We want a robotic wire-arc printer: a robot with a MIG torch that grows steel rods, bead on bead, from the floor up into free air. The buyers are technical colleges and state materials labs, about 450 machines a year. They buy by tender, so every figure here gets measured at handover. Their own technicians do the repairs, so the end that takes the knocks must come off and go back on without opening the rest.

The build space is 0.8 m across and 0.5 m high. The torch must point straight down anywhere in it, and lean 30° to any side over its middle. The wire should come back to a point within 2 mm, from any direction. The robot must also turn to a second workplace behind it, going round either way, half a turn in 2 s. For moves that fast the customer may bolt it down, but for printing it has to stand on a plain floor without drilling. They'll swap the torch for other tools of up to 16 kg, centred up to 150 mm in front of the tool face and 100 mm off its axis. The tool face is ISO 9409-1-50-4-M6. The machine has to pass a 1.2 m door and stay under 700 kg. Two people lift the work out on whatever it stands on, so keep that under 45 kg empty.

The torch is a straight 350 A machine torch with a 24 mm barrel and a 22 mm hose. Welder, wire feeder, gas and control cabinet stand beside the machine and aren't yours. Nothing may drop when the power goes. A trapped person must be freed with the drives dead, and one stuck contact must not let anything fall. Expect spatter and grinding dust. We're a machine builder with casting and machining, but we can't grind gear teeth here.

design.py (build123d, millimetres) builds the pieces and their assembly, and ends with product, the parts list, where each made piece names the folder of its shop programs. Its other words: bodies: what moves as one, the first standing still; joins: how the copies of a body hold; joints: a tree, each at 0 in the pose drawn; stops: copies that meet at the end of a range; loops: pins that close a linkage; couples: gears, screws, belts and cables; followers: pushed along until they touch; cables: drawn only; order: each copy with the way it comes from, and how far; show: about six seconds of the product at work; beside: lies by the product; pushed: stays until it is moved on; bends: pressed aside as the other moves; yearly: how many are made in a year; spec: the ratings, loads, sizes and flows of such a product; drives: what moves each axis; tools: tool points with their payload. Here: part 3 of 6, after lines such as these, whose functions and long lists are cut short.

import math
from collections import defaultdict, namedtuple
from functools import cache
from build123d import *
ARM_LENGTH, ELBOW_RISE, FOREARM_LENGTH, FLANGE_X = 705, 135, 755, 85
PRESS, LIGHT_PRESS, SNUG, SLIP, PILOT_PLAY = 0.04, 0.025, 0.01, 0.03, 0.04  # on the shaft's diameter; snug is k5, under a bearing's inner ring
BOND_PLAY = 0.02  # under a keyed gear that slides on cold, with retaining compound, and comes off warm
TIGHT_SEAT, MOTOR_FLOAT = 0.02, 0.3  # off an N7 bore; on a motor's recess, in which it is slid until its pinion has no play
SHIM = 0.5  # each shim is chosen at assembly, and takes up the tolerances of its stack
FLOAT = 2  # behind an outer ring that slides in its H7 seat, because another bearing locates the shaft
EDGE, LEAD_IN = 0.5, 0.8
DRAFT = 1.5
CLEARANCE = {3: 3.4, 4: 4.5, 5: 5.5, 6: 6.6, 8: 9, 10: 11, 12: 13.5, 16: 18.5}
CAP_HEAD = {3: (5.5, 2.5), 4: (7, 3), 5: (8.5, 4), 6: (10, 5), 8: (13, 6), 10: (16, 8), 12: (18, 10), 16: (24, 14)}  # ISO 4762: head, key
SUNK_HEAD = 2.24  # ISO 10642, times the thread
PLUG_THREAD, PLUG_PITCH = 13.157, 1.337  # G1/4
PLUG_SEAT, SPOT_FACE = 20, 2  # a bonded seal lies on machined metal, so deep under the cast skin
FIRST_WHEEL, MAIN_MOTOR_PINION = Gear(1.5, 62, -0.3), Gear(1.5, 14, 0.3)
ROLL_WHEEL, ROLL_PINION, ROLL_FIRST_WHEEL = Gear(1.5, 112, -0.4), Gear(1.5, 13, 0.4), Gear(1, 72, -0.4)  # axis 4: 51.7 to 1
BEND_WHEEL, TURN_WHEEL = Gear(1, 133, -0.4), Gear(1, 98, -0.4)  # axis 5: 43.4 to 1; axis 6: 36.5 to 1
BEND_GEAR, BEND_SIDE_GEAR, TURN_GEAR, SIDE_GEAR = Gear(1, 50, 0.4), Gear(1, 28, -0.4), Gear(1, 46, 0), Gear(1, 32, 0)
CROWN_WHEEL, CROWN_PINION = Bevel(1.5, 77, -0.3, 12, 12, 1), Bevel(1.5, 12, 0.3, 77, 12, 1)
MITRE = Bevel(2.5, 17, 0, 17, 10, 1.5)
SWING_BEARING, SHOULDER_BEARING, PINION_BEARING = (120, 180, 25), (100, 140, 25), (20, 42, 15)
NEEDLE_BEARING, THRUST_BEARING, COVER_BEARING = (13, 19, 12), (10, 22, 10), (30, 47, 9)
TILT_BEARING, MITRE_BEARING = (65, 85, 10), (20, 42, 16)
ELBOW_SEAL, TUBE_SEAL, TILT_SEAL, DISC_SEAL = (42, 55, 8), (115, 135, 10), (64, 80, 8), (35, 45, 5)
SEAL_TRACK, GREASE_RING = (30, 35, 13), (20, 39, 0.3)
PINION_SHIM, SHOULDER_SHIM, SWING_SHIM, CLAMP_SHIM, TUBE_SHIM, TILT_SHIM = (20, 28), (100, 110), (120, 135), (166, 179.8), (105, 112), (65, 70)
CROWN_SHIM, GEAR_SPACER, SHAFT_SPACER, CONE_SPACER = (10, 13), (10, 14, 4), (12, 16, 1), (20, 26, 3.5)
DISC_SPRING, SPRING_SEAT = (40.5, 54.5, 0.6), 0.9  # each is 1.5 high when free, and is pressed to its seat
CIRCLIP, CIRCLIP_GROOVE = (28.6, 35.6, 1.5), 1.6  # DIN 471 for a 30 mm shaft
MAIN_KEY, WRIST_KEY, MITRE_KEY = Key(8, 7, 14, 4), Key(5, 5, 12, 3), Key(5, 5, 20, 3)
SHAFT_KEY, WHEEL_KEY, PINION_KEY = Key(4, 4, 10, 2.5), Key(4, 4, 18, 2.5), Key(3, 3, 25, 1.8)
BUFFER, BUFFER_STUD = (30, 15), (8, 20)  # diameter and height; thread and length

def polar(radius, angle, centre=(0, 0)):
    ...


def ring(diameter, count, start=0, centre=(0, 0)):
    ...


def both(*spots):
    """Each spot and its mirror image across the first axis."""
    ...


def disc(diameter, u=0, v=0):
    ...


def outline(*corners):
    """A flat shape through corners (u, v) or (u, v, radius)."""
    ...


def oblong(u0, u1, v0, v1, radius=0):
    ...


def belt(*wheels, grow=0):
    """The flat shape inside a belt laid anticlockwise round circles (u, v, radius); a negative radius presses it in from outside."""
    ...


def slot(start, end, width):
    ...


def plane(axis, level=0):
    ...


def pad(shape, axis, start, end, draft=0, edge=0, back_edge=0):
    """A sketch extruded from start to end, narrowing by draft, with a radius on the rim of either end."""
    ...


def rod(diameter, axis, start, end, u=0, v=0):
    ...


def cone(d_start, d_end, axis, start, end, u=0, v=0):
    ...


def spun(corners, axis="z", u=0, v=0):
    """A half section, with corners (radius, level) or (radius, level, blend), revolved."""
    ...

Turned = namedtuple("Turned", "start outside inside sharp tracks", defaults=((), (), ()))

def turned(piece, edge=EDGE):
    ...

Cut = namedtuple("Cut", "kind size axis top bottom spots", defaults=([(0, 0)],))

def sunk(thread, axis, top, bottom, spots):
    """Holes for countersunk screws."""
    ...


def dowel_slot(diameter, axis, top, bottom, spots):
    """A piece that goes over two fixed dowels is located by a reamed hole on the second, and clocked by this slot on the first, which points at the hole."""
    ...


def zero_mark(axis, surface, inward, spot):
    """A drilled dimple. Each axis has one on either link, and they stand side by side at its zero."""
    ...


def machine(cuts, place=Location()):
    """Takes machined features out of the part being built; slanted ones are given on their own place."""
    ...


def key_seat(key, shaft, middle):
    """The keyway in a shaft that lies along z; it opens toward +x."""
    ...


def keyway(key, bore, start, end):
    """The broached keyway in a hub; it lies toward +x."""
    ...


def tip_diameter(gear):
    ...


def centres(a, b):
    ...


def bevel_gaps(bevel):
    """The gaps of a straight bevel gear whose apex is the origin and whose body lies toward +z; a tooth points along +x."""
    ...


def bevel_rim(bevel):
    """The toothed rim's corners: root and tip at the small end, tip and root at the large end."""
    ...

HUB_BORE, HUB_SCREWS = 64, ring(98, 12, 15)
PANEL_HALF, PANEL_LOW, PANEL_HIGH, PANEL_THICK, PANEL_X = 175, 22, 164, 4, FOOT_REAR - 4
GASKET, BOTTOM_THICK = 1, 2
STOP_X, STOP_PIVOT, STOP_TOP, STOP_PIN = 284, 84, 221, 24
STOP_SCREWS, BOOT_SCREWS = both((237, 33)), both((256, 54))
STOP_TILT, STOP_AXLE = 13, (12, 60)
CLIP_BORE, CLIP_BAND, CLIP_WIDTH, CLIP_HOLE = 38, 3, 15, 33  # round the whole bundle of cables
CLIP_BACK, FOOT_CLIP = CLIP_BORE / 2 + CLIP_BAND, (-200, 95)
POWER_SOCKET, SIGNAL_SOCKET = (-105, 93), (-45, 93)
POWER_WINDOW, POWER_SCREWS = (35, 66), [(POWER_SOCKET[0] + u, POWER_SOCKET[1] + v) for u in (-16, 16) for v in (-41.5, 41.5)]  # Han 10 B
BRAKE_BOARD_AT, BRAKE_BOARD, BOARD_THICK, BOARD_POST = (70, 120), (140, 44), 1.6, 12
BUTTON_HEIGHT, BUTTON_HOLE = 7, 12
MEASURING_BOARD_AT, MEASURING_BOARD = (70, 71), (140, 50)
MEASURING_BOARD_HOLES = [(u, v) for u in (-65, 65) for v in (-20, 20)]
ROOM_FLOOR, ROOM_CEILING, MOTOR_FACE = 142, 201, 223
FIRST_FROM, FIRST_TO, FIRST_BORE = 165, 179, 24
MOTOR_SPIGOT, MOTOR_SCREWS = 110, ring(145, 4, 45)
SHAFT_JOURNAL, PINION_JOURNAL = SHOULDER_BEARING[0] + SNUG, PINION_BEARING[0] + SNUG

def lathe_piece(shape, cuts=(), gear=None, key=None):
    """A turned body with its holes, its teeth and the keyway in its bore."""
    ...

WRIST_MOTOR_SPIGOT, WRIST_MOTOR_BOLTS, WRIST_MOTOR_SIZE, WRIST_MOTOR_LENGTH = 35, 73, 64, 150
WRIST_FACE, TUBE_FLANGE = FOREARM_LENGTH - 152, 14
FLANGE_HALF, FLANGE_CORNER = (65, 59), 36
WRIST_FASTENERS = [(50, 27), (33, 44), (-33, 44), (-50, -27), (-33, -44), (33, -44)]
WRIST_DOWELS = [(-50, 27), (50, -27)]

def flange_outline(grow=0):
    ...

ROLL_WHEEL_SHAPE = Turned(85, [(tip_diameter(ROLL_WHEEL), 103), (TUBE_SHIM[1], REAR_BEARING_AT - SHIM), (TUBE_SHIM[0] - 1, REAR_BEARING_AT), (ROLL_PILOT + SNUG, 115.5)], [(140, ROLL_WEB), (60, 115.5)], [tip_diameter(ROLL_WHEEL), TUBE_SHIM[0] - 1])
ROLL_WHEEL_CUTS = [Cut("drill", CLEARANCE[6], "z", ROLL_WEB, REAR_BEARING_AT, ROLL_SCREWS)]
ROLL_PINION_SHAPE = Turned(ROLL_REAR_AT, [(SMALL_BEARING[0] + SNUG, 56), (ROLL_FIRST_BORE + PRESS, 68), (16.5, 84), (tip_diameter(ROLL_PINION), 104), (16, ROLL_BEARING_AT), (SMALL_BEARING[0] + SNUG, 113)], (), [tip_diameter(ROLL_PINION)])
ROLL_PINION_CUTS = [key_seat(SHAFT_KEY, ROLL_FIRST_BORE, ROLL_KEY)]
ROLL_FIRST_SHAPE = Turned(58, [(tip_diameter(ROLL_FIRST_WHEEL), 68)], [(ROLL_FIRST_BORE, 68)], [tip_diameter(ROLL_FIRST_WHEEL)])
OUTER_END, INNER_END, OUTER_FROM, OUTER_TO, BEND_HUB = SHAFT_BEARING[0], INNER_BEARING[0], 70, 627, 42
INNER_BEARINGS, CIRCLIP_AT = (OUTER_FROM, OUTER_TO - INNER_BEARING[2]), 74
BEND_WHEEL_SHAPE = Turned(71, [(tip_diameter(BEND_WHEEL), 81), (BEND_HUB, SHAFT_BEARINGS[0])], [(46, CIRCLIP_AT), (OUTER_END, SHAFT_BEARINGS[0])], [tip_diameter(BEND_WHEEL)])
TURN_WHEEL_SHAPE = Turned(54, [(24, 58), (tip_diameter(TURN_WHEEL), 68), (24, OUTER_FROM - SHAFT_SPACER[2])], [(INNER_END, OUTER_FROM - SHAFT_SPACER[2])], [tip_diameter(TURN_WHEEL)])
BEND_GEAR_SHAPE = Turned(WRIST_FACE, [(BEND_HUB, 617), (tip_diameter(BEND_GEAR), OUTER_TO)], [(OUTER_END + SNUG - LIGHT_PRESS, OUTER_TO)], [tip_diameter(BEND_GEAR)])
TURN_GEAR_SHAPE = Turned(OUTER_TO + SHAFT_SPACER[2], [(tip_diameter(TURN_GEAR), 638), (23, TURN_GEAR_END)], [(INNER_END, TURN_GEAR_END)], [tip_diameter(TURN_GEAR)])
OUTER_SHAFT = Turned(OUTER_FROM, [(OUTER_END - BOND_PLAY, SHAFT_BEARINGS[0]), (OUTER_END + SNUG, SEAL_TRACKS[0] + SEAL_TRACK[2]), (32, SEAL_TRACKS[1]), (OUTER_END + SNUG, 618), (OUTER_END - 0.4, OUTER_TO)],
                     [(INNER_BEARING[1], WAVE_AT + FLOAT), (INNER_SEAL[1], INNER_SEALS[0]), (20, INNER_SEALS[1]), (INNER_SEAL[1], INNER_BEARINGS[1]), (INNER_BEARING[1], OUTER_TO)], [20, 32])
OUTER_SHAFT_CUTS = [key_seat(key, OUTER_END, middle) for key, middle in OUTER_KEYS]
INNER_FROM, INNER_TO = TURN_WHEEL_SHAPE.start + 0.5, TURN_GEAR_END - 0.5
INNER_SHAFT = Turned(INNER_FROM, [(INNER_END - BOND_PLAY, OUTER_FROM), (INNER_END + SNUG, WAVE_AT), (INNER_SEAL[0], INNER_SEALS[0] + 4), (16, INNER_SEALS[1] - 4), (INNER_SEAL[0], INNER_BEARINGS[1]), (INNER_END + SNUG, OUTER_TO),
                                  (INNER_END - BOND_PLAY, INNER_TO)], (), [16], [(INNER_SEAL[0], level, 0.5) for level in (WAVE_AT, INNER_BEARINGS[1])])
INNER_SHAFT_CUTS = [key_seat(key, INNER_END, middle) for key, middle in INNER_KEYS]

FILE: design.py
INNER_SHAFT_HOLES = [Cut("tap", 4, "z", INNER_FROM, INNER_FROM + 9), Cut("tap", 4, "z", INNER_TO, INNER_TO - 9)]


def make_roll_wheel():
    return lathe_piece(ROLL_WHEEL_SHAPE, ROLL_WHEEL_CUTS, ROLL_WHEEL)


def make_roll_pinion():
    return lathe_piece(ROLL_PINION_SHAPE, ROLL_PINION_CUTS, ROLL_PINION)


def make_roll_first_wheel():
    return lathe_piece(ROLL_FIRST_SHAPE, gear=ROLL_FIRST_WHEEL, key=SHAFT_KEY)


def make_bend_wheel():
    return lathe_piece(BEND_WHEEL_SHAPE, gear=BEND_WHEEL, key=WHEEL_KEY)


def make_turn_wheel():
    return lathe_piece(TURN_WHEEL_SHAPE, gear=TURN_WHEEL, key=SHAFT_KEY)


def make_bend_gear():
    return lathe_piece(BEND_GEAR_SHAPE, gear=BEND_GEAR, key=SHAFT_KEY)


def make_turn_gear():
    return lathe_piece(TURN_GEAR_SHAPE, gear=TURN_GEAR, key=SHAFT_KEY)


def make_outer_shaft():
    with BuildPart() as shaft:
        add(lathe_piece(OUTER_SHAFT, OUTER_SHAFT_CUTS))
        add(make_ring(CIRCLIP[0], OUTER_END + 1, CIRCLIP_GROOVE).moved(Pos(0, 0, CIRCLIP_AT - CIRCLIP_GROOVE)), mode=Mode.SUBTRACT)
    return shaft.part


def make_inner_shaft():
    return lathe_piece(INNER_SHAFT, INNER_SHAFT_CUTS + INNER_SHAFT_HOLES)


# ================================================================ wrist: its origin is where axes 4, 5 and 6 meet
WRIST_BACK, GEAR_ROOM_END = WRIST_FACE - FOREARM_LENGTH, -112
PINION_Y = centres(TURN_GEAR, SIDE_GEAR)
DRUM_RADIUS, DRUM_HALF, FORK_GAP, FORK_RADIUS, NOSE_X, NOSE_HALF = 60, 25, 0.5, 63.5, 66, 31
NEAR_RADIUS, NEAR_FACE, FAR_RADIUS, FAR_FACE = 74, 53, 67, -53
NEAR_PLAN = ((0, 0, NEAR_RADIUS), (-72, 40, 20), (-72, -40, 20))
NEAR_SCREWS = [polar(65, a) for a in (22.5, 67.5, 112.5, -22.5, -67.5, -112.5)] + both((-73, 44)) + [(-72, 17)]  # the last clears the pinion
FAR_SCREWS, FAR_DOWELS = ring(125, 8, 22.5), ring(125, 2, 90)
PAD_HOLES, PAD_FACE, WRIST_PLUG, WRIST_PLUG_AT = both((-110, 13)), 69, (-128, 26), 60
PLATE_HOLES = both((-18, 15), (18, 15))
# The drum turns on two hubs, each in a bearing and a lip seal of its own cheek. The hubs' screws draw both bearings onto their shoulders; a shim behind each sets the preload.
HUB_RING = [polar(27, a) for a in (60, 90, 120, 240, 270, 300)]
DRUM_BORE, DRUM_PILOT, SEAL_LIP, TILT_SEAL_AT = 46, DRUM_HALF - 3, 76, 26.5
TILT_BEARING_AT = TILT_SEAL_AT + TILT_SEAL[2]
CHEEK_BORE, CHEEK_FLOOR, CROWN_BORE, CROWN_SEAT, CROWN_BACK, COVER_BEARING_AT = 117, 43, 40, 47.5, 54.5, 55.5
CARTRIDGE_NOSE, CARTRIDGE_BODY, CARTRIDGE_STEP, PINION_ROOM = 23, 28, 96, (-57, -45, -13.5, 13.5, 4)

def gear_room(grow=0):
    middle, side = tip_diameter(BEND_GEAR) / 2 + 1.5, tip_diameter(SIDE_GEAR) / 2 + 0.5
    return belt((0, 0, middle), (PINION_Y, 0, side), (0, 0, middle), (-PINION_Y, 0, side), grow=grow)


@cache
def wrist_casting():
    section = lambda x, y, z, radius: (plane("x", x) * oblong(-y, y, -z, z, radius)).outer_wire()
    inner = DRUM_HALF + FORK_GAP
    with BuildPart() as wrist:
        add(Solid.make_loft([section(WRIST_BACK, *FLANGE_HALF, FLANGE_CORNER), section(-135, *FLANGE_HALF, FLANGE_CORNER), section(-95, 62, 56, 28), section(-72, 60, 47, 24), section(-45, 52, 44, 20)], ruled=True))
        add(pad(belt(*NEAR_PLAN), "y", 34, NEAR_FACE, back_edge=2))
        add(pad(disc(2 * NEAR_RADIUS - 1), "y", inner + 1, 35, back_edge=2))
        add(pad(belt((0, 0, FAR_RADIUS), (-80, 0, 48)), "y", -inner - 1, FAR_FACE, back_edge=2))
        add(pad(oblong(-120, -100, -21, 21, 3), "y", 55, PAD_FACE, draft=3))
        add(rod(2 * FORK_RADIUS, "y", -inner - 1, inner + 1), mode=Mode.SUBTRACT)
        add([pad(outline((-40, side * 16), (-66, side * 16, 4), (-72, side * 42, 20), (-92, side * 60), (-40, side * 70)), "y", -inner - 1, inner + 1) for side in (1, -1)], mode=Mode.SUBTRACT)  # room for the nose at 120 degrees
        add([cone(2 * FORK_RADIUS + 1, 2 * FORK_RADIUS + 5, "y", side * inner, side * (inner + 1.5)) for side in (1, -1)])
        add(rod(SEAL_LIP - 5, "y", -80, 80), mode=Mode.SUBTRACT)
    return wrist.part


WRIST_CUTS = [
    Cut("pocket", gear_room(), "x", WRIST_BACK, GEAR_ROOM_END), Cut("pocket", flange_outline(-2).cut(flange_outline(-7)).face(), "x", WRIST_BACK, WRIST_BACK + 3.1),
    Cut("seat", CARTRIDGE_BODY, "x", GEAR_ROOM_END, -CARTRIDGE_STEP, PINION_SPOTS := [(PINION_Y, 0), (-PINION_Y, 0)]), Cut("ream", CARTRIDGE_NOSE, "x", -CARTRIDGE_STEP, PINION_ROOM[0] + 4, PINION_SPOTS),
    Cut("bore", 20, "x", GEAR_ROOM_END, GEAR_ROOM_END + 6), Cut("tap", 4, "x", GEAR_ROOM_END, GEAR_ROOM_END + 9, PLATE_HOLES), Cut("tap", 8, "x", WRIST_BACK, WRIST_BACK + 18, WRIST_FASTENERS),
    dowel_slot(8, "x", WRIST_BACK, WRIST_BACK + 9, WRIST_DOWELS), Cut("ream", 8, "x", WRIST_BACK, WRIST_BACK + 9, WRIST_DOWELS[1:]),
    Cut("pocket", belt(*NEAR_PLAN, grow=0.3), "y", 66, NEAR_FACE), Cut("bore", 2 * FAR_RADIUS + 1, "y", -62, FAR_FACE),
    *(cut for side in (1, -1) for cut in (
        Cut("bore", CHEEK_BORE, "y", side * NEAR_FACE, side * CHEEK_FLOOR), Cut("seat", TILT_BEARING[1] - TIGHT_SEAT, "y", side * CHEEK_FLOOR, side * TILT_BEARING_AT), Cut("seat", TILT_SEAL[1], "y", side * TILT_BEARING_AT, side * TILT_SEAL_AT),
        Cut("bore", SEAL_LIP, "y", side * TILT_SEAL_AT, side * DRUM_HALF), Cut("pocket", oblong(*PINION_ROOM), "y", side * CHEEK_FLOOR, side * (PINION_Y - CARTRIDGE_NOSE / 2 - 0.2)))),
    Cut("tap", 6, "y", NEAR_FACE, NEAR_FACE - 12, NEAR_SCREWS), Cut("tap", 4, "y", FAR_FACE, FAR_FACE + 11, FAR_SCREWS), Cut("ream", 4, "y", FAR_FACE, FAR_FACE + 6, FAR_DOWELS), Cut("tap", 5, "y", PAD_FACE, PAD_FACE - 7, PAD_HOLES),
    Cut("bore", PLUG_SEAT, "y", 66, WRIST_PLUG_AT, [WRIST_PLUG]), Cut("tap", PLUG_THREAD, "y", WRIST_PLUG_AT, 48, [WRIST_PLUG]), Cut("drill", 8, "y", 48, 34, [WRIST_PLUG]),
    Cut("pocket", slot((33, 10), (33, WRIST_PLUG[1]), 14), "x", WRIST_BACK, WRIST_PLUG[0] + 7)]  # the oil's way from that plug to the gear room
WRIST_MARK = zero_mark("z", -FAR_RADIUS, 1, (0, -DRUM_HALF - 7))


def make_wrist_housing():
    with BuildPart() as wrist:
        add(wrist_casting())
        machine([*WRIST_CUTS, WRIST_MARK])
    return wrist.part


SIDE_TOP, SIDE_FLAT, SIDE_SEAT, FAR_SEAT = 70, 34, 57, 59
SIDE_SCREWS = [(x, -z) for x, z in NEAR_SCREWS]


@cache
def side_cover_casting():
    with BuildPart() as cover:
        add(pad(belt(*NEAR_PLAN), "z", NEAR_FACE, SIDE_TOP + 1, draft=2))
        add(spun([(0, 50), (120, 50), (120, 60), (NEAR_RADIUS + 1, 60.5, 60), (SIDE_FLAT, SIDE_TOP), (13, SIDE_TOP), (12.5, SIDE_TOP - 0.6), (0, SIDE_TOP - 0.6)]), mode=Mode.INTERSECT)
        add(spun([(0, NEAR_FACE - 1), (48, NEAR_FACE - 1), (46, 59, 6), (26, 63), (0, 63)]), mode=Mode.SUBTRACT)
    return cover.part


SIDE_RECESS = 17  # round each screw head; those on the rim are open outward
SIDE_COVER_CUTS = [Cut("bore", CHEEK_BORE - 1, "z", NEAR_FACE, COVER_BEARING_AT), Cut("drill", CLEARANCE[6], "z", NEAR_FACE, SIDE_SEAT + 6, SIDE_SCREWS), Cut("bore", SIDE_RECESS, "z", 66, SIDE_SEAT, SIDE_SCREWS[6:]),
                   *(Cut("pocket", slot((x, y), (1.15 * x, 1.15 * y), SIDE_RECESS), "z", 66, SIDE_SEAT) for x, y in SIDE_SCREWS[:6])]
HUB_END, COVER_SEAT_RADIUS = COVER_BEARING_AT + COVER_BEARING[2], COVER_BEARING[1] / 2
COVER_FLOOR = HUB_END + FLOAT  # the mitre bearing and its shims locate the crown hub
FAR_COVER = [(CHEEK_BORE / 2, -FAR_FACE), (FAR_RADIUS, -FAR_FACE), (FAR_RADIUS, FAR_SEAT - EDGE), (FAR_RADIUS - EDGE, FAR_SEAT), (CHEEK_BORE / 2, FAR_SEAT), (28, COVER_FLOOR + 3), (0, COVER_FLOOR + 3), (0, COVER_FLOOR),
             (COVER_SEAT_RADIUS, COVER_FLOOR), (COVER_SEAT_RADIUS, COVER_BEARING_AT + EDGE), (COVER_SEAT_RADIUS + EDGE, COVER_BEARING_AT), (CHEEK_BORE / 2, COVER_BEARING_AT)]
FAR_COVER_CUTS = [Cut("drill", CLEARANCE[4], "z", FAR_SEAT, -FAR_FACE, FAR_SCREWS), dowel_slot(4, "z", FAR_SEAT, -FAR_FACE, FAR_DOWELS), Cut("ream", 4, "z", FAR_SEAT, -FAR_FACE, FAR_DOWELS[1:])]


def make_side_cover():
    with BuildPart() as cover:
        add(side_cover_casting())
        machine(SIDE_COVER_CUTS)
    return cover.part


def make_far_cover():
    with BuildPart() as cover:
        add(spun(FAR_COVER))
        machine(FAR_COVER_CUTS)
    return cover.part


CARTRIDGE = Turned(61, [(CARTRIDGE_NOSE - SLIP, CARTRIDGE_STEP), (CARTRIDGE_BODY - SLIP, -GEAR_ROOM_END)], [(NEEDLE_BEARING[1], 73), (15, 102), (THRUST_BEARING[1], -GEAR_ROOM_END)])
CARTRIDGE_PLATE_THICK = 3
CARTRIDGE_PLATE_CUTS = sunk(4, "z", CARTRIDGE_PLATE_THICK, 0, PLATE_HOLES)
# A shim between its shoulder and its bearing sets each crown pinion to the mounting distance at which it was lapped.
PINION_END, PINION_SHANK, PINION_SHOULDER = 143, THRUST_BEARING[0], -GEAR_ROOM_END - THRUST_BEARING[2] - SHIM
SIDE_GEAR_AT, SIDE_HUB = GEAR_SPACER[2] - GEAR_ROOM_END, 22
SIDE_GEAR_SHAPE = Turned(SIDE_GEAR_AT, [(tip_diameter(SIDE_GEAR), 127), (SIDE_HUB, PINION_END)], [(PINION_SHANK, PINION_END)], [tip_diameter(SIDE_GEAR)])
BEND_SIDE_SHAPE = Turned(SIDE_GEAR_AT, [(SIDE_HUB, 128), (tip_diameter(BEND_SIDE_GEAR), PINION_END)], [(PINION_SHANK, PINION_END)], [tip_diameter(BEND_SIDE_GEAR)])
PINION_KEY_AT = (PINION_END + SIDE_GEAR_AT) / 2
_root, _small, _large, _heel = bevel_rim(CROWN_PINION)
_journal, _seat, _end = NEEDLE_BEARING[0] / 2, (PINION_SHANK + SNUG) / 2, (PINION_SHANK - BOND_PLAY) / 2
CROWN_PINION_SHAPE = [(0, _small[1]), _small, _large, (_journal + 1, _large[1]), (_journal, _large[1] + 2), (_journal, PINION_SHOULDER - 0.3), (_journal - 0.3, PINION_SHOULDER), (_seat, PINION_SHOULDER), (_seat, -GEAR_ROOM_END),
                      (_end, -GEAR_ROOM_END), (_end, PINION_END - 1), (_end - EDGE, PINION_END - 0.5), (0, PINION_END - 0.5)]
CROWN_PINION_CUTS = [key_seat(PINION_KEY, PINION_SHANK, PINION_KEY_AT), Cut("tap", 4, "z", PINION_END - 0.5, PINION_END - 10)]
_root, _small, _large, _heel = bevel_rim(CROWN_WHEEL)
CROWN_RIM = [_small, _large, (_large[0], CROWN_BACK - PINION_Y - 2), (_large[0] - 2, CROWN_BACK - PINION_Y)]
CROWN_SHAPE = [(CROWN_BORE / 2, CROWN_SEAT - PINION_Y), (_small[0], CROWN_SEAT - PINION_Y), *CROWN_RIM, (CROWN_BORE / 2, CROWN_BACK - PINION_Y)]
CROWN_CUTS = [*sunk(5, "z", CROWN_BACK - PINION_Y, CROWN_SEAT - PINION_Y, HUB_RING),
              Cut("pocket", disc(2 * _small[0]).cut(disc(78)).face(), "z", CROWN_SEAT - PINION_Y, CROWN_SEAT + 1 - PINION_Y)]  # the tooth gaps run out into this groove
MITRE_BEARING_AT, MITRE_END, MITRE_TIP, HEAD_BACK = 25, 17, 22.5, 24
HUB_FROM, HUB_RADIUS = MITRE_BEARING_AT + MITRE_BEARING[2] + SHIM, (COVER_BEARING[0] + SNUG) / 2
CROWN_HUB = [(MITRE_END / 2 + EDGE, HUB_FROM - PINION_Y), (14, HUB_FROM - PINION_Y), (14, _small[1]), *CROWN_RIM, *((radius, level - PINION_Y) for radius, level in (
    (17.5, CROWN_BACK), (17.5, COVER_BEARING_AT), (HUB_RADIUS, COVER_BEARING_AT), (HUB_RADIUS, HUB_END - EDGE), (HUB_RADIUS - EDGE, HUB_END), (MITRE_END / 2, HUB_END), (MITRE_END / 2, HUB_FROM + EDGE)))]
CROWN_HUB_CUTS = [Cut("pocket", disc(2 * _small[0]).cut(disc(28)).face(), "z", _small[1], CROWN_SEAT + 1 - PINION_Y)]
_root, _small, _large, _heel = bevel_rim(MITRE)
MITRE_HEAD = [(0, _root[1]), _root, _small, (MITRE_TIP, _large[1] * MITRE_TIP / _large[0]), (MITRE_TIP, sum(_large) - MITRE_TIP), _heel, (_heel[0], HEAD_BACK),  # the tips are turned off to pass the drum's bores
              (13, HEAD_BACK), (13, MITRE_BEARING_AT - SHIM), (PINION_JOURNAL / 2, MITRE_BEARING_AT - SHIM)]
MITRE_SHOULDER, MITRE_SEAT, MITRE_DRIVER_KEY = HUB_FROM - 0.1, (MITRE_END + LIGHT_PRESS) / 2, 53
MITRE_DRIVER = MITRE_HEAD + [(PINION_JOURNAL / 2, MITRE_SHOULDER - 0.3), (PINION_JOURNAL / 2 - 0.3, MITRE_SHOULDER), (MITRE_SEAT, MITRE_SHOULDER), (MITRE_SEAT, HUB_END - EDGE), (MITRE_SEAT - EDGE, HUB_END), (0, HUB_END)]
MITRE_DRIVER_CUTS = [key_seat(MITRE_KEY, MITRE_END, MITRE_DRIVER_KEY)]
# The spindle's tapered bearings stand back to back in the nose ring. The shim behind the gear sets its mesh, the one between the cones their preload.
# The journal runs on through the tool disc without a shoulder; the end screw draws the disc on, and clamps it and both cones.
SPINDLE_BEARINGS, SPINDLE_END, SPINDLE_KEY = (MITRE_BEARING_AT, 44), 74, 66.5
DISC_FROM = SPINDLE_BEARINGS[1] + PINION_BEARING[2]
SPINDLE = MITRE_HEAD + [(PINION_JOURNAL / 2, SPINDLE_END - 1), (PINION_JOURNAL / 2 - EDGE, SPINDLE_END - 0.5), (0, SPINDLE_END - 0.5)]
SPINDLE_CUTS = [key_seat(WRIST_KEY, PINION_BEARING[0], SPINDLE_KEY), Cut("tap", 6, "z", SPINDLE_END - 0.5, SPINDLE_END - 13)]
PILOT, HUB_TRACK = DRUM_BORE - PILOT_PLAY, (TILT_SEAL[0], DRUM_HALF, 1.2)
HUB_STEPS = [(PILOT, DRUM_HALF), (TILT_SEAL[0], TILT_BEARING_AT), (TILT_BEARING[0] + SNUG, TILT_BEARING_AT + TILT_BEARING[2] + SHIM), (TILT_SHIM[1], CROWN_SEAT)]
TRUNNION = Turned(DRUM_PILOT, [*HUB_STEPS, (CROWN_BORE - PILOT_PLAY, CROWN_BACK)], [(MITRE_BEARING[1], DRUM_HALF), (30, CROWN_BACK)], tracks=[HUB_TRACK])
TRUNNION_CUTS = [Cut("drill", CLEARANCE[5], "z", CROWN_SEAT, DRUM_HALF, HUB_RING)]
MITRE_CARRIER = Turned(DRUM_PILOT, HUB_STEPS, [(MITRE_BEARING[1] - TIGHT_SEAT, MITRE_BEARING_AT + MITRE_BEARING[2]), (37, CROWN_SEAT)], tracks=[HUB_TRACK])
MITRE_CARRIER_CUTS = sunk(5, "z", CROWN_SEAT, DRUM_HALF, HUB_RING)
NOSE_SCREWS, NOSE_FACE, NOSE_RIM = both((-18.5, 21.5), (18.5, 21.5)), NOSE_X + 7, 68
NOSE_RING = Turned(SPINDLE_BEARINGS[0], [(PILOT, NOSE_X), (NOSE_RIM, NOSE_FACE)], [(PINION_BEARING[1], SPINDLE_BEARINGS[0] + PINION_BEARING[2]), (37, SPINDLE_BEARINGS[1]), (PINION_BEARING[1], NOSE_FACE - DISC_SEAL[2]), (DISC_SEAL[1], NOSE_FACE)])
NOSE_RING_CUTS = [*sunk(4, "z", NOSE_FACE, NOSE_X, NOSE_SCREWS), Cut("pocket", oblong(-8, 8, -34, 34), "z", NOSE_FACE, NOSE_X - 0.5, [(side * (DRUM_HALF + 7.5), 0) for side in (1, -1)])]
NOSE_MARK = zero_mark("y", NOSE_RIM / 2, -1, (0, (NOSE_X + NOSE_FACE) / 2))
TOOL_DISC = Turned(DISC_FROM, [(DISC_SEAL[0], 77), (63, FLANGE_X)], [(PINION_JOURNAL - LIGHT_PRESS, SPINDLE_END), (28, 79), (31.5, FLANGE_X)], tracks=[(DISC_SEAL[0], DISC_FROM, 1.5)])  # ISO 9409-1-50-4-M6
DISC_MARK = zero_mark("y", TOOL_DISC.outside[-1][0] / 2, -1, (0, FLANGE_X - 4))
END_WASHER = Turned(0, [(27, 5)])  # it holds the disc on the spindle, and covers the keyway
END_WASHER_CUTS = sunk(6, "z", END_WASHER.outside[-1][1], 0, [(0, 0)])
TOOL_SCREWS, TOOL_DOWEL = ring(50, 4, 45), [(0, -25)]
TOOL_DISC_CUTS = [Cut("tap", 6, "z", FLANGE_X, 77, TOOL_SCREWS), Cut("ream", 6, "z", FLANGE_X, 77, TOOL_DOWEL)]


@cache
def make_cartridge():
    return lathe_piece(CARTRIDGE)


def cartridge_plate_blank():
    with BuildPart() as plate:
        extrude(gear_room(-0.5), CARTRIDGE_PLATE_THICK, dir=(0, 0, 1))
        with Locations((PINION_Y, 0), (-PINION_Y, 0)):
            Hole(9.5)
        Hole(12.5)
    return plate.part


def make_cartridge_plate():
    with BuildPart() as plate:
        add(cartridge_plate_blank())
        machine(CARTRIDGE_PLATE_CUTS)
    return plate.part


def make_side_gear():
    return lathe_piece(SIDE_GEAR_SHAPE, gear=SIDE_GEAR, key=PINION_KEY)


def make_bend_side_gear():
    return lathe_piece(BEND_SIDE_SHAPE, gear=BEND_SIDE_GEAR, key=PINION_KEY)


def bevel_piece(corners, cuts, bevel, *keyways):
    with BuildPart() as piece:
        add(spun(corners))
        machine(cuts)
        for way in keyways:
            add(way, mode=Mode.SUBTRACT)
        add(bevel_gaps(bevel), mode=Mode.SUBTRACT, clean=False)
    return piece.part


@cache
def make_crown_pinion():
    return bevel_piece(CROWN_PINION_SHAPE, CROWN_PINION_CUTS, CROWN_PINION)


def make_crown_wheel():
    return bevel_piece(CROWN_SHAPE, CROWN_CUTS, CROWN_WHEEL)


def make_mitre_driver():
    return bevel_piece(MITRE_DRIVER, MITRE_DRIVER_CUTS, MITRE)


def make_spindle():
    return bevel_piece(SPINDLE, SPINDLE_CUTS, MITRE)


def make_trunnion():
    return lathe_piece(TRUNNION, TRUNNION_CUTS)


def make_crown_hub():
    """The crown wheel of axis 6, in one piece with the hub that is shrunk on the mitre driver."""
    return bevel_piece(CROWN_HUB, CROWN_HUB_CUTS, CROWN_WHEEL, keyway(MITRE_KEY, MITRE_END, HUB_FROM - PINION_Y, HUB_END - PINION_Y))


def make_mitre_carrier():
    return lathe_piece(MITRE_CARRIER, MITRE_CARRIER_CUTS)


def make_nose_ring():
    return lathe_piece(NOSE_RING, [*NOSE_RING_CUTS, NOSE_MARK])


def make_tool_disc():
    return lathe_piece(TOOL_DISC, [*TOOL_DISC_CUTS, DISC_MARK], key=WRIST_KEY)


def make_end_washer():
    return lathe_piece(END_WASHER, END_WASHER_CUTS)


DRUM_PLUG_AT = DRUM_RADIUS - 5


@cache
def tilt_casting():
    side = ((0, 0, DRUM_RADIUS), (NOSE_X - 4, -NOSE_HALF + 4, 4), (NOSE_X - 4, NOSE_HALF - 4, 4))
    with BuildPart() as drum:
        add([pad(belt(*side), "y", 0, level, draft=DRAFT) for level in (DRUM_HALF, -DRUM_HALF)])
        add(pad(oblong(21, 46, -17, 17, 4), "z", -70, 70) - pad(belt(*side, grow=-2.5), "y", -DRUM_HALF, DRUM_HALF), mode=Mode.SUBTRACT)  # a shallow recess on either flank
        add(pad(oblong(-DRUM_HALF, DRUM_HALF, -NOSE_HALF + 4, NOSE_HALF - 4), "x", NOSE_X - 4, NOSE_X))
    return drum.part


TILT_CUTS = [
    Cut("seat", DRUM_BORE, "x", NOSE_X, 8), Cut("tap", 4, "x", NOSE_X, NOSE_X - 10, NOSE_SCREWS),
    *(cut for side in (1, -1) for cut in (Cut("seat", DRUM_BORE, "y", side * DRUM_HALF, 0), Cut("tap", 5, "y", side * DRUM_HALF, side * (DRUM_HALF - 11.5), HUB_RING))),
    Cut("bore", PLUG_SEAT, "z", DRUM_RADIUS + 2, DRUM_PLUG_AT), Cut("tap", PLUG_THREAD, "z", DRUM_PLUG_AT, DRUM_PLUG_AT - 12), Cut("drill", 8, "z", DRUM_PLUG_AT - 12, 20)]
TILT_MARK = zero_mark("z", 0.5 - DRUM_RADIUS, 1, (0, 5 - DRUM_HALF))


def make_tilt_housing():
    with BuildPart() as drum:
        add(tilt_casting())
        machine([*TILT_CUTS, TILT_MARK])
    return drum.part


# ================================================================ torch bracket: x runs along axis 6 from the wrist's centre
BRACKET_BASE, BRACKET_END, BAR_SIDE, BAR_UNDER, BAR_OVER = 106, 350, 11, 16, 33
BASE_HALF, BASE_UNDER, BASE_OVER, BAR_BLEND = 28, -30, 25, 10.5
TORCH_BARREL, CLAMPS_AT, CLAMP_LENGTH, CLAMP_HALF, CLAMP_UNDER = 24, (226, 324), 26, 23, -28
CLAMP_BOLTS = (25, -20)  # through the bar, and across the slit
BRACKET_CUTS = [
    Cut("drill", CLEARANCE[6], "x", FLANGE_X, BRACKET_BASE, TOOL_SCREWS), Cut("ream", 6, "x", FLANGE_X, FLANGE_X + 8, TOOL_DOWEL),
    Cut("drill", CLEARANCE[6], "y", BAR_SIDE, -BAR_SIDE, [(x + CLAMP_LENGTH / 2, CLAMP_BOLTS[0]) for x in CLAMPS_AT])]


def bracket_plan():
    return outline((FLANGE_X, -BASE_HALF), (BRACKET_BASE, -BASE_HALF), (BRACKET_BASE, -BAR_SIDE), (BRACKET_END, -BAR_SIDE), (BRACKET_END, BAR_SIDE), (BRACKET_BASE, BAR_SIDE), (BRACKET_BASE, BASE_HALF), (FLANGE_X, BASE_HALF))


def bracket_side():
    return outline((FLANGE_X, BASE_UNDER), (BRACKET_BASE, BASE_UNDER), (BRACKET_BASE, BAR_UNDER, BAR_BLEND), (BRACKET_END, BAR_UNDER), (BRACKET_END, BAR_OVER), (FLANGE_X, BAR_OVER))


def make_torch_bracket():
    with BuildPart() as bracket:
        add(pad(bracket_plan(), "z", BASE_UNDER, BAR_OVER))
        add(pad(bracket_side(), "y", -BASE_HALF, BASE_HALF), mode=Mode.INTERSECT)
        add([pad(oblong(FLANGE_X, BRACKET_BASE, BASE_OVER, BAR_OVER), "y", side * BAR_SIDE, side * BASE_HALF) for side in (1, -1)], mode=Mode.SUBTRACT)  # the bar stands proud of its base
        machine(BRACKET_CUTS)
    return bracket.part


SLOT_SIDE, SLIT_HALF = BAR_SIDE + 0.05, 2
CLAMP_HOLES = [(CLAMP_LENGTH / 2, z) for z in CLAMP_BOLTS]
CLAMP_CUTS = [
    Cut("seat", TORCH_BARREL, "x", CLAMP_LENGTH, 0), Cut("pocket", oblong(-4, CLAMP_LENGTH + 4, -SLOT_SIDE, SLOT_SIDE), "z", BAR_OVER, BAR_UNDER),
    Cut("pocket", oblong(-4, CLAMP_LENGTH + 4, -SLIT_HALF, SLIT_HALF), "z", CLAMP_UNDER, -TORCH_BARREL / 2 + 1), Cut("drill", CLEARANCE[6], "y", -CLAMP_HALF, 0, CLAMP_HOLES), Cut("tap", 6, "y", 0, CLAMP_HALF, CLAMP_HOLES)]


@cache
def make_torch_clamp():
    with BuildPart() as clamp:
        add(pad(oblong(-CLAMP_HALF, CLAMP_HALF, CLAMP_UNDER, BAR_OVER), "x", 0, CLAMP_LENGTH))
        machine(CLAMP_CUTS)
    return clamp.part


# ================================================================ standard parts
NUT = {6: (10, 5.2), 16: (24, 14.8)}  # ISO 4032: across flats, height
WASHER = {4: (4.3, 9, 0.8), 5: (5.3, 10, 1), 6: (6.4, 12, 1.6), 8: (8.4, 16, 1.6), 12: (13, 24, 2.5), 16: (17, 30, 3)}  # ISO 7089
LARGE_WASHER, BONDED_SEAL = (4.3, 16, 1.5), (8.7, 14, 1)
RING_SHARE, RACEWAY = 0.28, 0.6  # of a bearing's section, for each of its rings; of the outer ring, under its raceway


def hexagon(across_flats):
    return outline(*ring(across_flats / math.cos(math.pi / 6), 6))


def shank(thread, length):
    tip = min(0.6, thread / 10)
    return [(0, -length), (thread / 2 - tip, -length), (thread / 2, tip - length)]


@cache
def make_cap_screw(thread, length):
    head, key = CAP_HEAD[thread]
    with BuildPart() as screw:
        add(spun([*shank(thread, length), (thread / 2, 0), (head / 2, 0), (head / 2, 0.9 * thread), (head / 2 - 0.1 * thread, thread), (0, thread)]))
        add(pad(hexagon(key), "z", thread, 0.45 * thread), mode=Mode.SUBTRACT)
    return screw.part


@cache
def make_sunk_screw(thread, length):
    head = SUNK_HEAD * thread
    with BuildPart() as screw:
        add(spun([*shank(thread, length), (thread / 2, (thread - head) / 2), (head / 2, 0), (0, 0)]))
        add(pad(hexagon(0.625 * thread), "z", 0, -0.4 * thread), mode=Mode.SUBTRACT)
    return screw.part


@cache
def make_nut(thread):
    flats, height = NUT[thread]
    with BuildPart() as nut:
        add(pad(hexagon(flats), "z", 0, height))
        add(spun([(thread / 2, 0), (flats / 2, 0), (0.6 * flats, 0.08 * flats), (0.6 * flats, height - 0.08 * flats), (flats / 2, height), (thread / 2, height)]), mode=Mode.INTERSECT)
    return nut.part


@cache
def make_ring(bore, outside, width):
    with BuildPart() as washer:
        Cylinder(outside / 2, width, align=(Align.CENTER, Align.CENTER, Align.MIN))
        Hole(bore / 2)
    return washer.part


@cache
def make_shim(bore, outside):
    return make_ring(bore + 0.1, outside, SHIM)


@cache
def make_spacer(bore, outside, width):
    return make_ring(bore + 0.1, outside, width)


@cache
def make_seal_track():
    """A needle bearing's inner ring; both its ends lead a lip on."""
    bore, outside, width = SEAL_TRACK
    return lathe_piece(Turned(0, [(outside, width)], [(bore, width)], tracks=[(outside, level, 0.7) for level in (0, width)]))


@cache
def make_grease_ring():
    """It is clamped under the inner ring, is dished past the cage, and its rim runs on the outer ring."""
    bore, outside, thick = GREASE_RING
    top = [(bore / 2 + 0.05, thick), (14, thick), (14.5, 0), (outside / 2 - 1, 0), (outside / 2, thick - SLIP)]
    with BuildPart() as shield:
        add(spun(top + [(radius, level - thick) for radius, level in top[::-1]]))
    return shield.part


@cache
def make_wave_washer(bore, outside, thick):
    """Three waves, as it lies pressed in its seat."""
    wave = lambda d: Edge.make_spline([Vector(*polar(d / 2, angle), (FLOAT - thick) * math.sin(math.radians(1.5 * angle)) ** 2) for angle in range(0, 360, 10)], periodic=True)
    with BuildPart() as washer:
        add(Solid.extrude(Face.make_surface_from_curves(wave(bore), wave(outside)), (0, 0, thick)))
    return washer.part


def make_circlip():
    bore, outside, thick = CIRCLIP
    with BuildPart() as clip:
        with BuildSketch():
            Circle(outside / 2)
            with Locations(*(polar(bore / 2 + 2.6, side * 15) for side in (1, -1))):
                Circle(2.8)
                Circle(1, mode=Mode.SUBTRACT)
            Circle(bore / 2, mode=Mode.SUBTRACT)
            Rectangle(outside, 3, align=(Align.MIN, Align.CENTER), mode=Mode.SUBTRACT)
        extrude(amount=thick)
    return clip.part


@cache
def make_needle_bearing():
    """Its drawn cup is oversize until it is pressed in."""
    bore, outside, width = NEEDLE_BEARING
    return make_ring(bore + SLIP, outside + SLIP, width)


@cache
def make_disc_spring():
    bore, outside, thick = DISC_SPRING
    with BuildPart() as spring:
        add(spun([(outside / 2, 0), (outside / 2, thick), (bore / 2, SPRING_SEAT), (bore / 2, SPRING_SEAT - thick)]))
    return spring.part


@cache
def make_dowel(diameter, length):
    return lathe_piece(Turned(0, [(diameter, length)]))


@cache
def make_key(key):
    """It lies along z, on the floor of its keyway at x = 0."""
    with BuildPart() as feather:
        add(pad(key_seat(key, 0, 0).size, "x", 0, key.height))
    return feather.part


@cache
def make_inner_ring(bore, outside, width):
    """A bearing's inner ring with its row of rolling elements."""
    rim = RING_SHARE * (outside - bore)
    row = outside - RACEWAY * rim - 2 * SLIP
    return lathe_piece(Turned(0, [(bore + rim, 0.2 * width + SLIP), (row, 0.8 * width - SLIP), (bore + rim, width)], [(bore, width)], [row]))


@cache
def make_outer_ring(bore, outside, width):
    rim = RING_SHARE * (outside - bore)
    return lathe_piece(Turned(0, [(outside, width)], [(outside - rim, 0.2 * width), (outside - RACEWAY * rim, 0.8 * width), (outside - rim, width)], [outside - rim]))


@cache
def make_cup(bore, outside, width):
    """The outer ring of a tapered roller bearing is open toward +z, where its cone comes in."""
    rim = RING_SHARE * (outside - bore)
    return lathe_piece(Turned(0, [(outside, width)], [(outside - rim, 0.2 * width), (outside - RACEWAY * rim, width)], [outside - rim]))


@cache
def make_lip_seal(bore, outside, width):
    """Its open side, toward the oil, is +z."""
    lip, case = bore / 2, outside / 2
    wall = min(1.5, (case - lip) / 4)
    with BuildPart() as seal:
        add(spun([(lip + wall / 2, 0), (case - wall / 3, 0), (case, wall / 3), (case, width), (case - wall, width), (case - wall, wall), (lip + 1.3 * wall, wall), (lip + 1.3 * wall, 0.8 * width), (lip + wall / 2, 0.8 * width),
                  (lip, 0.6 * width), (lip + wall / 2, 0.3 * width)]))
    return seal.part


@cache
def make_o_ring(bore, cord):
    with BuildPart() as o_ring:
        Torus((bore + cord) / 2, cord / 2)
    return o_ring.part


def make_wrist_o_ring():
    """The 126 x 4 ring as it lies in its groove."""
    path = flange_outline(-4.5).outer_wire()
    with BuildPart() as o_ring:
        sweep(Plane(path @ 0, z_dir=path % 0) * disc(4), path)
    return o_ring.part


PLUG_LENGTH = 8


@cache
def make_oil_plug():
    with BuildPart() as plug:
        add(spun([*shank(PLUG_THREAD, PLUG_LENGTH), (PLUG_THREAD / 2, 0), (9, 0), (9, 2.6), (8.6, 3), (0, 3)]))
        add(pad(hexagon(6), "z", 3, -3), mode=Mode.SUBTRACT)
    return plug.part


@cache
def make_taper_plug():
    with BuildPart() as plug:
        add(spun([*shank(PLUG_THREAD, PLUG_LENGTH), (PLUG_THREAD / 2, 2), (0, 2)]))
        add(pad(hexagon(7), "z", 2, -3), mode=Mode.SUBTRACT)
    return plug.part


LOCK_NUT = (35, 52, 8)


@cache
def make_lock_nut():
    bore, outside, width = LOCK_NUT
    with BuildPart() as nut:
        add(turned(Turned(0, [(42, 1.5), (outside, width)], [(bore, width)])))
        with PolarLocations(outside / 2, 4):
            Box(4, 5, 2 * width + 2, mode=Mode.SUBTRACT)
    return nut.part


@cache
def make_end_cap(outside, width):
    with BuildPart() as cap:
        add(spun([(outside / 2 - 3, 0), (outside / 2, 0), (outside / 2, width, 1), (0, width), (0, width - 2), (outside / 2 - 3, width - 2)]))
    return cap.part


FOOT_PAD, FOOT_SPINDLE = (76, 9), 150


@cache
def make_levelling_foot():
    with BuildPart() as foot:
        add(spun([(0, 0), (FOOT_PAD[0] / 2, 0), (FOOT_PAD[0] / 2, 4), (14, FOOT_PAD[1]), (12, 20), (8, 20), (8, FOOT_SPINDLE - 1), (7, FOOT_SPINDLE), (0, FOOT_SPINDLE)]))
    return foot.part


@cache
def make_buffer():
    (diameter, height), stud = BUFFER, BUFFER_STUD
    with BuildPart() as buffer:
        add(spun([*shank(*stud), (stud[0] / 2, 0), (diameter / 2, 0), (diameter / 2, height, 3), (0, height)]))
    return buffer.part


def make_stop_axle():
    """A thread in its front end takes the puller."""
    diameter, length = STOP_AXLE
    return lathe_piece(Turned(0, [(diameter - SLIP, length)], [(0, length - 12), (6, length)]))


BOOT_TAB, BOOT_NECK = 3, STOP_PIN - 1.5  # the neck is stretched over the pin
BOOT_FOLDS = ((54, 50, 0, 3), (46, 47, 3, 9), (39, 44, 9, 14), (31, 40, 14, 19), (21, 34, 19, 24))  # half length, width, from, to

def make_stop_boot():
    """Rubber bellows that centre the stop pin; a tab on either side is screwed to the bracket."""
    with BuildPart() as boot:
        add([pad(belt((0, 0.6 * y, 20), (x - STOP_X, y, 9)), "z", 0, BOOT_TAB) for x, y in BOOT_SCREWS])
        for half, width, low, high in BOOT_FOLDS:
            add(pad(slot((0, width / 2 - half), (0, half - width / 2), width), "z", low, high, edge=min(3, high - low - 1) if low else 0))
        for half, width, low, high in BOOT_FOLDS[1:]:
            add(pad(slot((0, width / 2 - half), (0, half - width / 2), width - 7), "z", 0, high - 2.5), mode=Mode.SUBTRACT)
        Hole(BOOT_NECK / 2)
        with Locations(*((x - STOP_X, y) for x, y in BOOT_SCREWS)):
            Hole(CLEARANCE[4] / 2)
    return boot.part


@cache
def make_cable_clip():
    """A rubber-lined P-clip round z; its tab lies against the plane x = CLIP_BACK and points along +y."""
    with BuildPart() as clip:
        add(pad(disc(2 * CLIP_BACK - 0.4), "z", -CLIP_WIDTH / 2, CLIP_WIDTH / 2))
        add(pad(oblong(CLIP_BACK - CLIP_BAND, CLIP_BACK, 0, CLIP_HOLE + 8), "z", -CLIP_WIDTH / 2, CLIP_WIDTH / 2))
        Hole(CLIP_BORE / 2 - 0.2)
        machine([Cut("drill", CLEARANCE[6], "x", CLIP_BACK, CLIP_BACK - CLIP_BAND, [(CLIP_HOLE, 0)])])
    return clip.part


HARNESS, TWIN_CLAMP, TWIN_PITCH = 12, (36, 30, 30), 20


@cache
def make_twin_clamp():
    """It stands on z = 0, and holds two cables that run along y."""
    width, length, height = TWIN_CLAMP
    with BuildPart() as clamp:
        add(pad(oblong(-width / 2, width / 2, -length / 2, length / 2, 2), "z", 0, height))
        machine([Cut("drill", HARNESS, "y", -length / 2, length / 2, [(side * TWIN_PITCH / 2, height / 2) for side in (1, -1)]), Cut("tap", 6, "z", height, 0)])
    return clamp.part


# ================================================================ servo motors: z runs back from the mounting face
MOTOR_FLANGE, MOTOR_BODY, MOTOR_LENGTH, MOTOR_CAP = (125, 14), 98, 160, 24
MOTOR_CAP_PLAN = ((0, 0, 58), (60, 0, 35))
MOTOR_COVER_THICK, MOTOR_COVER_SCREWS = 5, both((-35, 35), (40, 35)) + [(88, 0)]
MOTOR_COVER_BOSS, MOTOR_COVER_TOP = (78, 8), 12
MOTOR_SOCKETS, SOCKET_AT = both((73, 12)), MOTOR_LENGTH - MOTOR_CAP - 7  # power and brake; resolver
Plug = namedtuple("Plug", "thread engaged outside length")
MAIN_PLUG, WRIST_PLUG_SIZE = Plug(17, 10, 21, 38), Plug(17, 10, 21, 48)
MAIN_LEADS, WRIST_LEADS = (10, 7), (7, 5)
MOTOR_ROOM, BRAKE_AT, RESOLVER_AT = 84, 106, 134
PINION_TIP = MOTOR_FACE - FIRST_FROM + 2


def octagon(flats, diagonal):
    cut = diagonal / math.sqrt(2) - flats / 2
    return outline(*(polar(math.hypot(flats / 2, cut), quarter + side * math.degrees(math.atan2(cut, flats / 2))) + (3,) for quarter in (0, 90, 180, 270) for side in (-1, 1)))


def keyed_mouth(plug, play=0):
    radius = plug.thread / 2 - 2.5 - play
    return disc(2 * radius).fuse(oblong(0, radius + 1.2, play - 1, 1 - play)).clean().face()


def socket_barrel(plug):
    """The threaded barrel of a round socket, standing on z = 0."""
    return rod(plug.thread, "z", 0, plug.engaged) - pad(keyed_mouth(plug), "z", 1, plug.engaged)


@cache
def make_plug(plug, cable):
    """A keyed plug with its coupling nut, as it sits on its socket."""
    bore, radius, nut = plug.thread / 2, plug.outside / 2, plug.engaged + 3
    with BuildPart() as body:
        add(spun([(bore, 0), (radius, 0), (radius, nut), (cable / 2 + 1.5, plug.length), (cable / 2 + 0.1, plug.length), (cable / 2 + 0.1, nut), (0, nut), (0, plug.engaged), (bore, plug.engaged)]))
        add(pad(keyed_mouth(plug, 0.1), "z", 2, plug.engaged))
    return body.part


@cache
def make_main_stator():
    (side, thick), neck = MOTOR_FLANGE, MOTOR_LENGTH - MOTOR_CAP
    with BuildPart() as stator:
        add(pad(oblong(-side / 2, side / 2, -side / 2, side / 2, 12), "z", 0, thick))
        add(rod(MOTOR_SPIGOT - PILOT_PLAY, "z", -4, 0))
        add(pad(octagon(MOTOR_BODY, 118), "z", thick, neck))
        add([pad(octagon(MOTOR_BODY + 3, 122), "z", *span) for span in ((thick, 48), (neck - 24, neck))])
        add([pad(disc(12, *polar(57, corner + side * 8)), "z", neck, neck - 48, edge=2) for corner in (45, 135, 225, 315) for side in (1, -1)])  # ribs on its corners
        add(pad(belt(*MOTOR_CAP_PLAN), "z", neck, MOTOR_LENGTH, back_edge=4))
        add([pad(hexagon(20).moved(Pos(*spot)), "z", neck, SOCKET_AT) for spot in MOTOR_SOCKETS])
        add([socket_barrel(MAIN_PLUG).moved(Pos(*spot, SOCKET_AT) * Rot(180, 0, 0)) for spot in MOTOR_SOCKETS])
        machine([Cut("bore", MOTOR_ROOM, "z", 18, MOTOR_LENGTH), Cut("bore", 25.06, "z", -4, 18), Cut("drill", CLEARANCE[8], "z", 0, thick, MOTOR_SCREWS),
                 Cut("pocket", oblong(30, 80, -20, 20, 6), "z", MOTOR_LENGTH, neck + 5), Cut("tap", 5, "z", MOTOR_LENGTH, MOTOR_LENGTH - 12, MOTOR_COVER_SCREWS)])
    return stator.part


@cache
def make_main_rotor():
    teeth = tip_diameter(MAIN_MOTOR_PINION)
    return lathe_piece(Turned(-PINION_TIP, [(teeth, 18 - PINION_TIP), (19, -6), (25, 18.05), (32, 24), (MOTOR_ROOM - 2, BRAKE_AT - 4), (20, RESOLVER_AT + 18)], (), [teeth]), gear=MAIN_MOTOR_PINION)


@cache
def motor_cover_casting():
    with BuildPart() as cover:
        add(pad(belt(*MOTOR_CAP_PLAN), "z", 0, MOTOR_COVER_THICK, draft=DRAFT))
        add(pad(disc(MOTOR_COVER_BOSS[0]), "z", MOTOR_COVER_THICK, MOTOR_COVER_BOSS[1], draft=20))
        add(cone(20, 16, "z", MOTOR_COVER_BOSS[1], MOTOR_COVER_TOP))
    return cover.part


MOTOR_COVER_CUTS = [Cut("drill", CLEARANCE[5], "z", 0, MOTOR_COVER_THICK, MOTOR_COVER_SCREWS), Cut("tap", 6, "z", 0, MOTOR_COVER_TOP)]


@cache
def make_motor_cover():
    with BuildPart() as cover:
        add(motor_cover_casting())
        machine(MOTOR_COVER_CUTS)
    return cover.part


@cache
def make_motor_gasket():
    with BuildPart() as gasket:
        extrude(belt(*MOTOR_CAP_PLAN), GASKET, dir=(0, 0, 1))
        machine(MOTOR_COVER_CUTS[:1])
        add(pad(belt((0, 0, MOTOR_ROOM / 2), (60, 0, 20)), "z", 0, GASKET), mode=Mode.SUBTRACT)
    return gasket.part


WRIST_MOTOR_FLANGE, WRIST_MOTOR_ROOM, WRIST_BRAKE_AT, WRIST_RESOLVER_AT = 8, 44, 102, 126
SHORT_REACH, LONG_REACH = 30, 43
# Two angled sockets, for power and brake and for the resolver, lay their plugs along the end face, under the hood's lid.
SOCKET_ELBOW, SOCKET_RISE = 18, 16
WRIST_SOCKETS = [Rot(0, 0, 45) * Pos(-10, v, WRIST_MOTOR_LENGTH + SOCKET_RISE) * Rot(0, 90, 0) for v in (12, -12)]


@cache
def make_wrist_stator():
    half, screws = WRIST_MOTOR_SIZE / 2, ring(WRIST_MOTOR_BOLTS, 4, 45)
    with BuildPart() as stator:
        add(pad(oblong(-half, half, -half, half, 6), "z", 0, WRIST_MOTOR_LENGTH))
        add(rod(WRIST_MOTOR_SPIGOT - PILOT_PLAY, "z", -4, 0))
        add([pad(oblong(-6.5, 16, -6.5, 16, 5).moved(Pos(*spot) * Rot(0, 0, 90 * k)), "z", WRIST_MOTOR_FLANGE, WRIST_MOTOR_LENGTH) for k, spot in enumerate(screws)], mode=Mode.SUBTRACT)
        machine([Cut("bore", WRIST_MOTOR_ROOM, "z", 12, WRIST_MOTOR_LENGTH - 5), Cut("bore", 15.06, "z", -4, 12), Cut("drill", CLEARANCE[6], "z", 0, WRIST_MOTOR_FLANGE, screws)])
        elbow = pad(disc(SOCKET_ELBOW, 0, -10), "x", SOCKET_RISE, -SOCKET_ELBOW / 2 - 1, edge=1) + rod(WRIST_PLUG_SIZE.thread - 1, "z", -10, 0) + socket_barrel(WRIST_PLUG_SIZE)
        add([elbow.moved(place) for place in WRIST_SOCKETS])
    return stator.part


@cache
def make_wrist_rotor(reach, pinion):
    """Its pinion ends so far in front of the mounting face."""
    teeth = tip_diameter(pinion)
    return lathe_piece(Turned(-reach, [(teeth, 13 - reach), (10, -5), (15, 12.05), (20, 16), (WRIST_MOTOR_ROOM - 2, WRIST_BRAKE_AT - 3), (10, WRIST_RESOLVER_AT + 12)], (), [teeth]), gear=pinion)


GLAND_THREAD, GLAND_BORE = 20, 13


@cache
def make_gland():
    """An M20 cable gland; its lock nut goes behind the hood's wall."""
    with BuildPart() as gland:
        add(spun([(0, -10), (GLAND_THREAD / 2, -10), (GLAND_THREAD / 2, 8), (11.5, 8), (11.5, 24, 4), (0, 24)]))
        add(pad(hexagon(24), "z", 0, 5))
        Hole(GLAND_BORE / 2)
    return gland.part


@cache
def make_gland_nut():
    with BuildPart() as nut:
        add(pad(hexagon(24), "z", 0, 3))
        Hole(GLAND_THREAD / 2)
    return nut.part


# ================================================================ electrics in the foot; z points into the foot
def make_power_socket():
    """A Han 10 B bulkhead housing with its insert."""
    screws = [(u - POWER_SOCKET[0], v - POWER_SOCKET[1]) for u, v in POWER_SCREWS]
    with BuildPart() as socket:
        add(pad(oblong(-21.5, 21.5, -46.5, 46.5, 4), "z", 0, -4))
        add(pad(oblong(-21.5, 21.5, -36.5, 36.5, 5), "z", -4, -29))
        add(pad(oblong(-17, 17, -32, 32, 3), "z", 0, 18))
        machine([Cut("pocket", oblong(-17, 17, -32, 32, 3), "z", -29, -14), Cut("drill", CLEARANCE[4], "z", -4, 0, screws), Cut("drill", 3, "z", -14, -2, [(u, v) for u in (-8, 0, 8) for v in range(-28, 29, 8)])])
    return socket.part


SIGNAL_THREAD = 28


def make_signal_socket():
    with BuildPart() as socket:
        add(spun([(0, 20), (SIGNAL_THREAD / 2, 20), (SIGNAL_THREAD / 2, 0), (19, 0), (19, -3), (15, -3), (15, -20), (13, -20), (13, -8), (0, -8)]))
    return socket.part


def make_signal_nut():
    with BuildPart() as nut:
        add(pad(hexagon(34), "z", 0, 4))
        Hole(SIGNAL_THREAD / 2)
    return nut.part


CAP_SQUEEZE = 0.3


@cache
def make_button_cap():
    """It closes a hole of the panel; a finger pushes its stem onto the button behind."""
    seat, stem = BUTTON_HOLE / 2 + CAP_SQUEEZE, PANEL_THICK + BOARD_POST - BUTTON_HEIGHT - 0.4
    with BuildPart() as cap:
        add(spun([(0, -1), (7.5, -1), (7.5, 0), (seat, 0), (seat, PANEL_THICK), (seat - 1, PANEL_THICK), (seat - 1, 0), (2, 0), (2, stem), (0, stem)]))
    return cap.part


def make_cable_bush():
    """Its rounded collar keeps the cables off the edge of the swing hub."""
    seat = HUB_BORE / 2 + PRESS / 2
    with BuildPart() as bush:
        add(spun([(seat - 2, -25), (seat, -25), (seat, 0), (seat + 6, 0), (seat + 6, 4, 1.5), (seat - 2, 4, 5)]))
    return bush.part


POST_STUD = 4


@cache
def make_board_post():
    with BuildPart() as post:
        add(pad(hexagon(5.5), "z", 0, BOARD_POST))
        add(rod(3, "z", 0, -POST_STUD))
        machine([Cut("tap", 3, "z", BOARD_POST, BOARD_POST - 7)])
    return post.part


MEASURING_PLUGS, BATTERY, BATTERY_AT = [(u, 17) for u in (-40, -10, 20)], (51, 31, 15), (5, -7)


def battery_section():
    return oblong(-BATTERY[1] / 2, BATTERY[1] / 2, 0, BATTERY[2], 7)


def make_measuring_board():
    with BuildPart() as board:
        with BuildSketch():
            Rectangle(*MEASURING_BOARD)
            with Locations(*MEASURING_BOARD_HOLES):
                Circle(1.6, mode=Mode.SUBTRACT)
        extrude(amount=BOARD_THICK)
        add([pad(oblong(u - 12, u + 12, v - 5, v + 5), "z", BOARD_THICK, 13) for u, v in MEASURING_PLUGS])
        add([pad(oblong(u - 7, u + 7, -16, -2), "z", BOARD_THICK, 4) for u in (-45, -23)])
        u, v = BATTERY_AT
        add(pad(oblong(v - BATTERY[1] / 2 - 1, v + BATTERY[1] / 2 + 1, BOARD_THICK, BOARD_THICK + BATTERY[2] + 1) - battery_section().moved(Pos(v, BOARD_THICK + 0.5)), "x", u + 20, u + 32))
    return board.part


def make_battery():
    with BuildPart() as battery:
        add(pad(battery_section(), "x", 0, BATTERY[0]))
    return battery.part


# ================================================================ welding torch: z runs along axis 6 from the wrist's centre
TORCH_TAIL, COLLAR_AT, NECK_AT, NOZZLE_AT, NOZZLE_END, TIP_END, WIRE_END = 198, 360, 397, 486, 535, 552, 558
SPRING_GRIP, SPRING_BEND, SPRING_ARC, SPRING_RUN, SPRING_WIRE, SPRING_TURNS, SPRING_SIDE = 7, 76, 58, 28, 3, 20, 208
HOSE, WIRE_WAY, NECK_STUB, TIP_SEAT = 22, 4, 335, 515


def make_torch_barrel():
    return lathe_piece(Turned(TORCH_TAIL, [(TORCH_BARREL, COLLAR_AT)], [(WIRE_WAY, NECK_STUB), (16, COLLAR_AT)]))
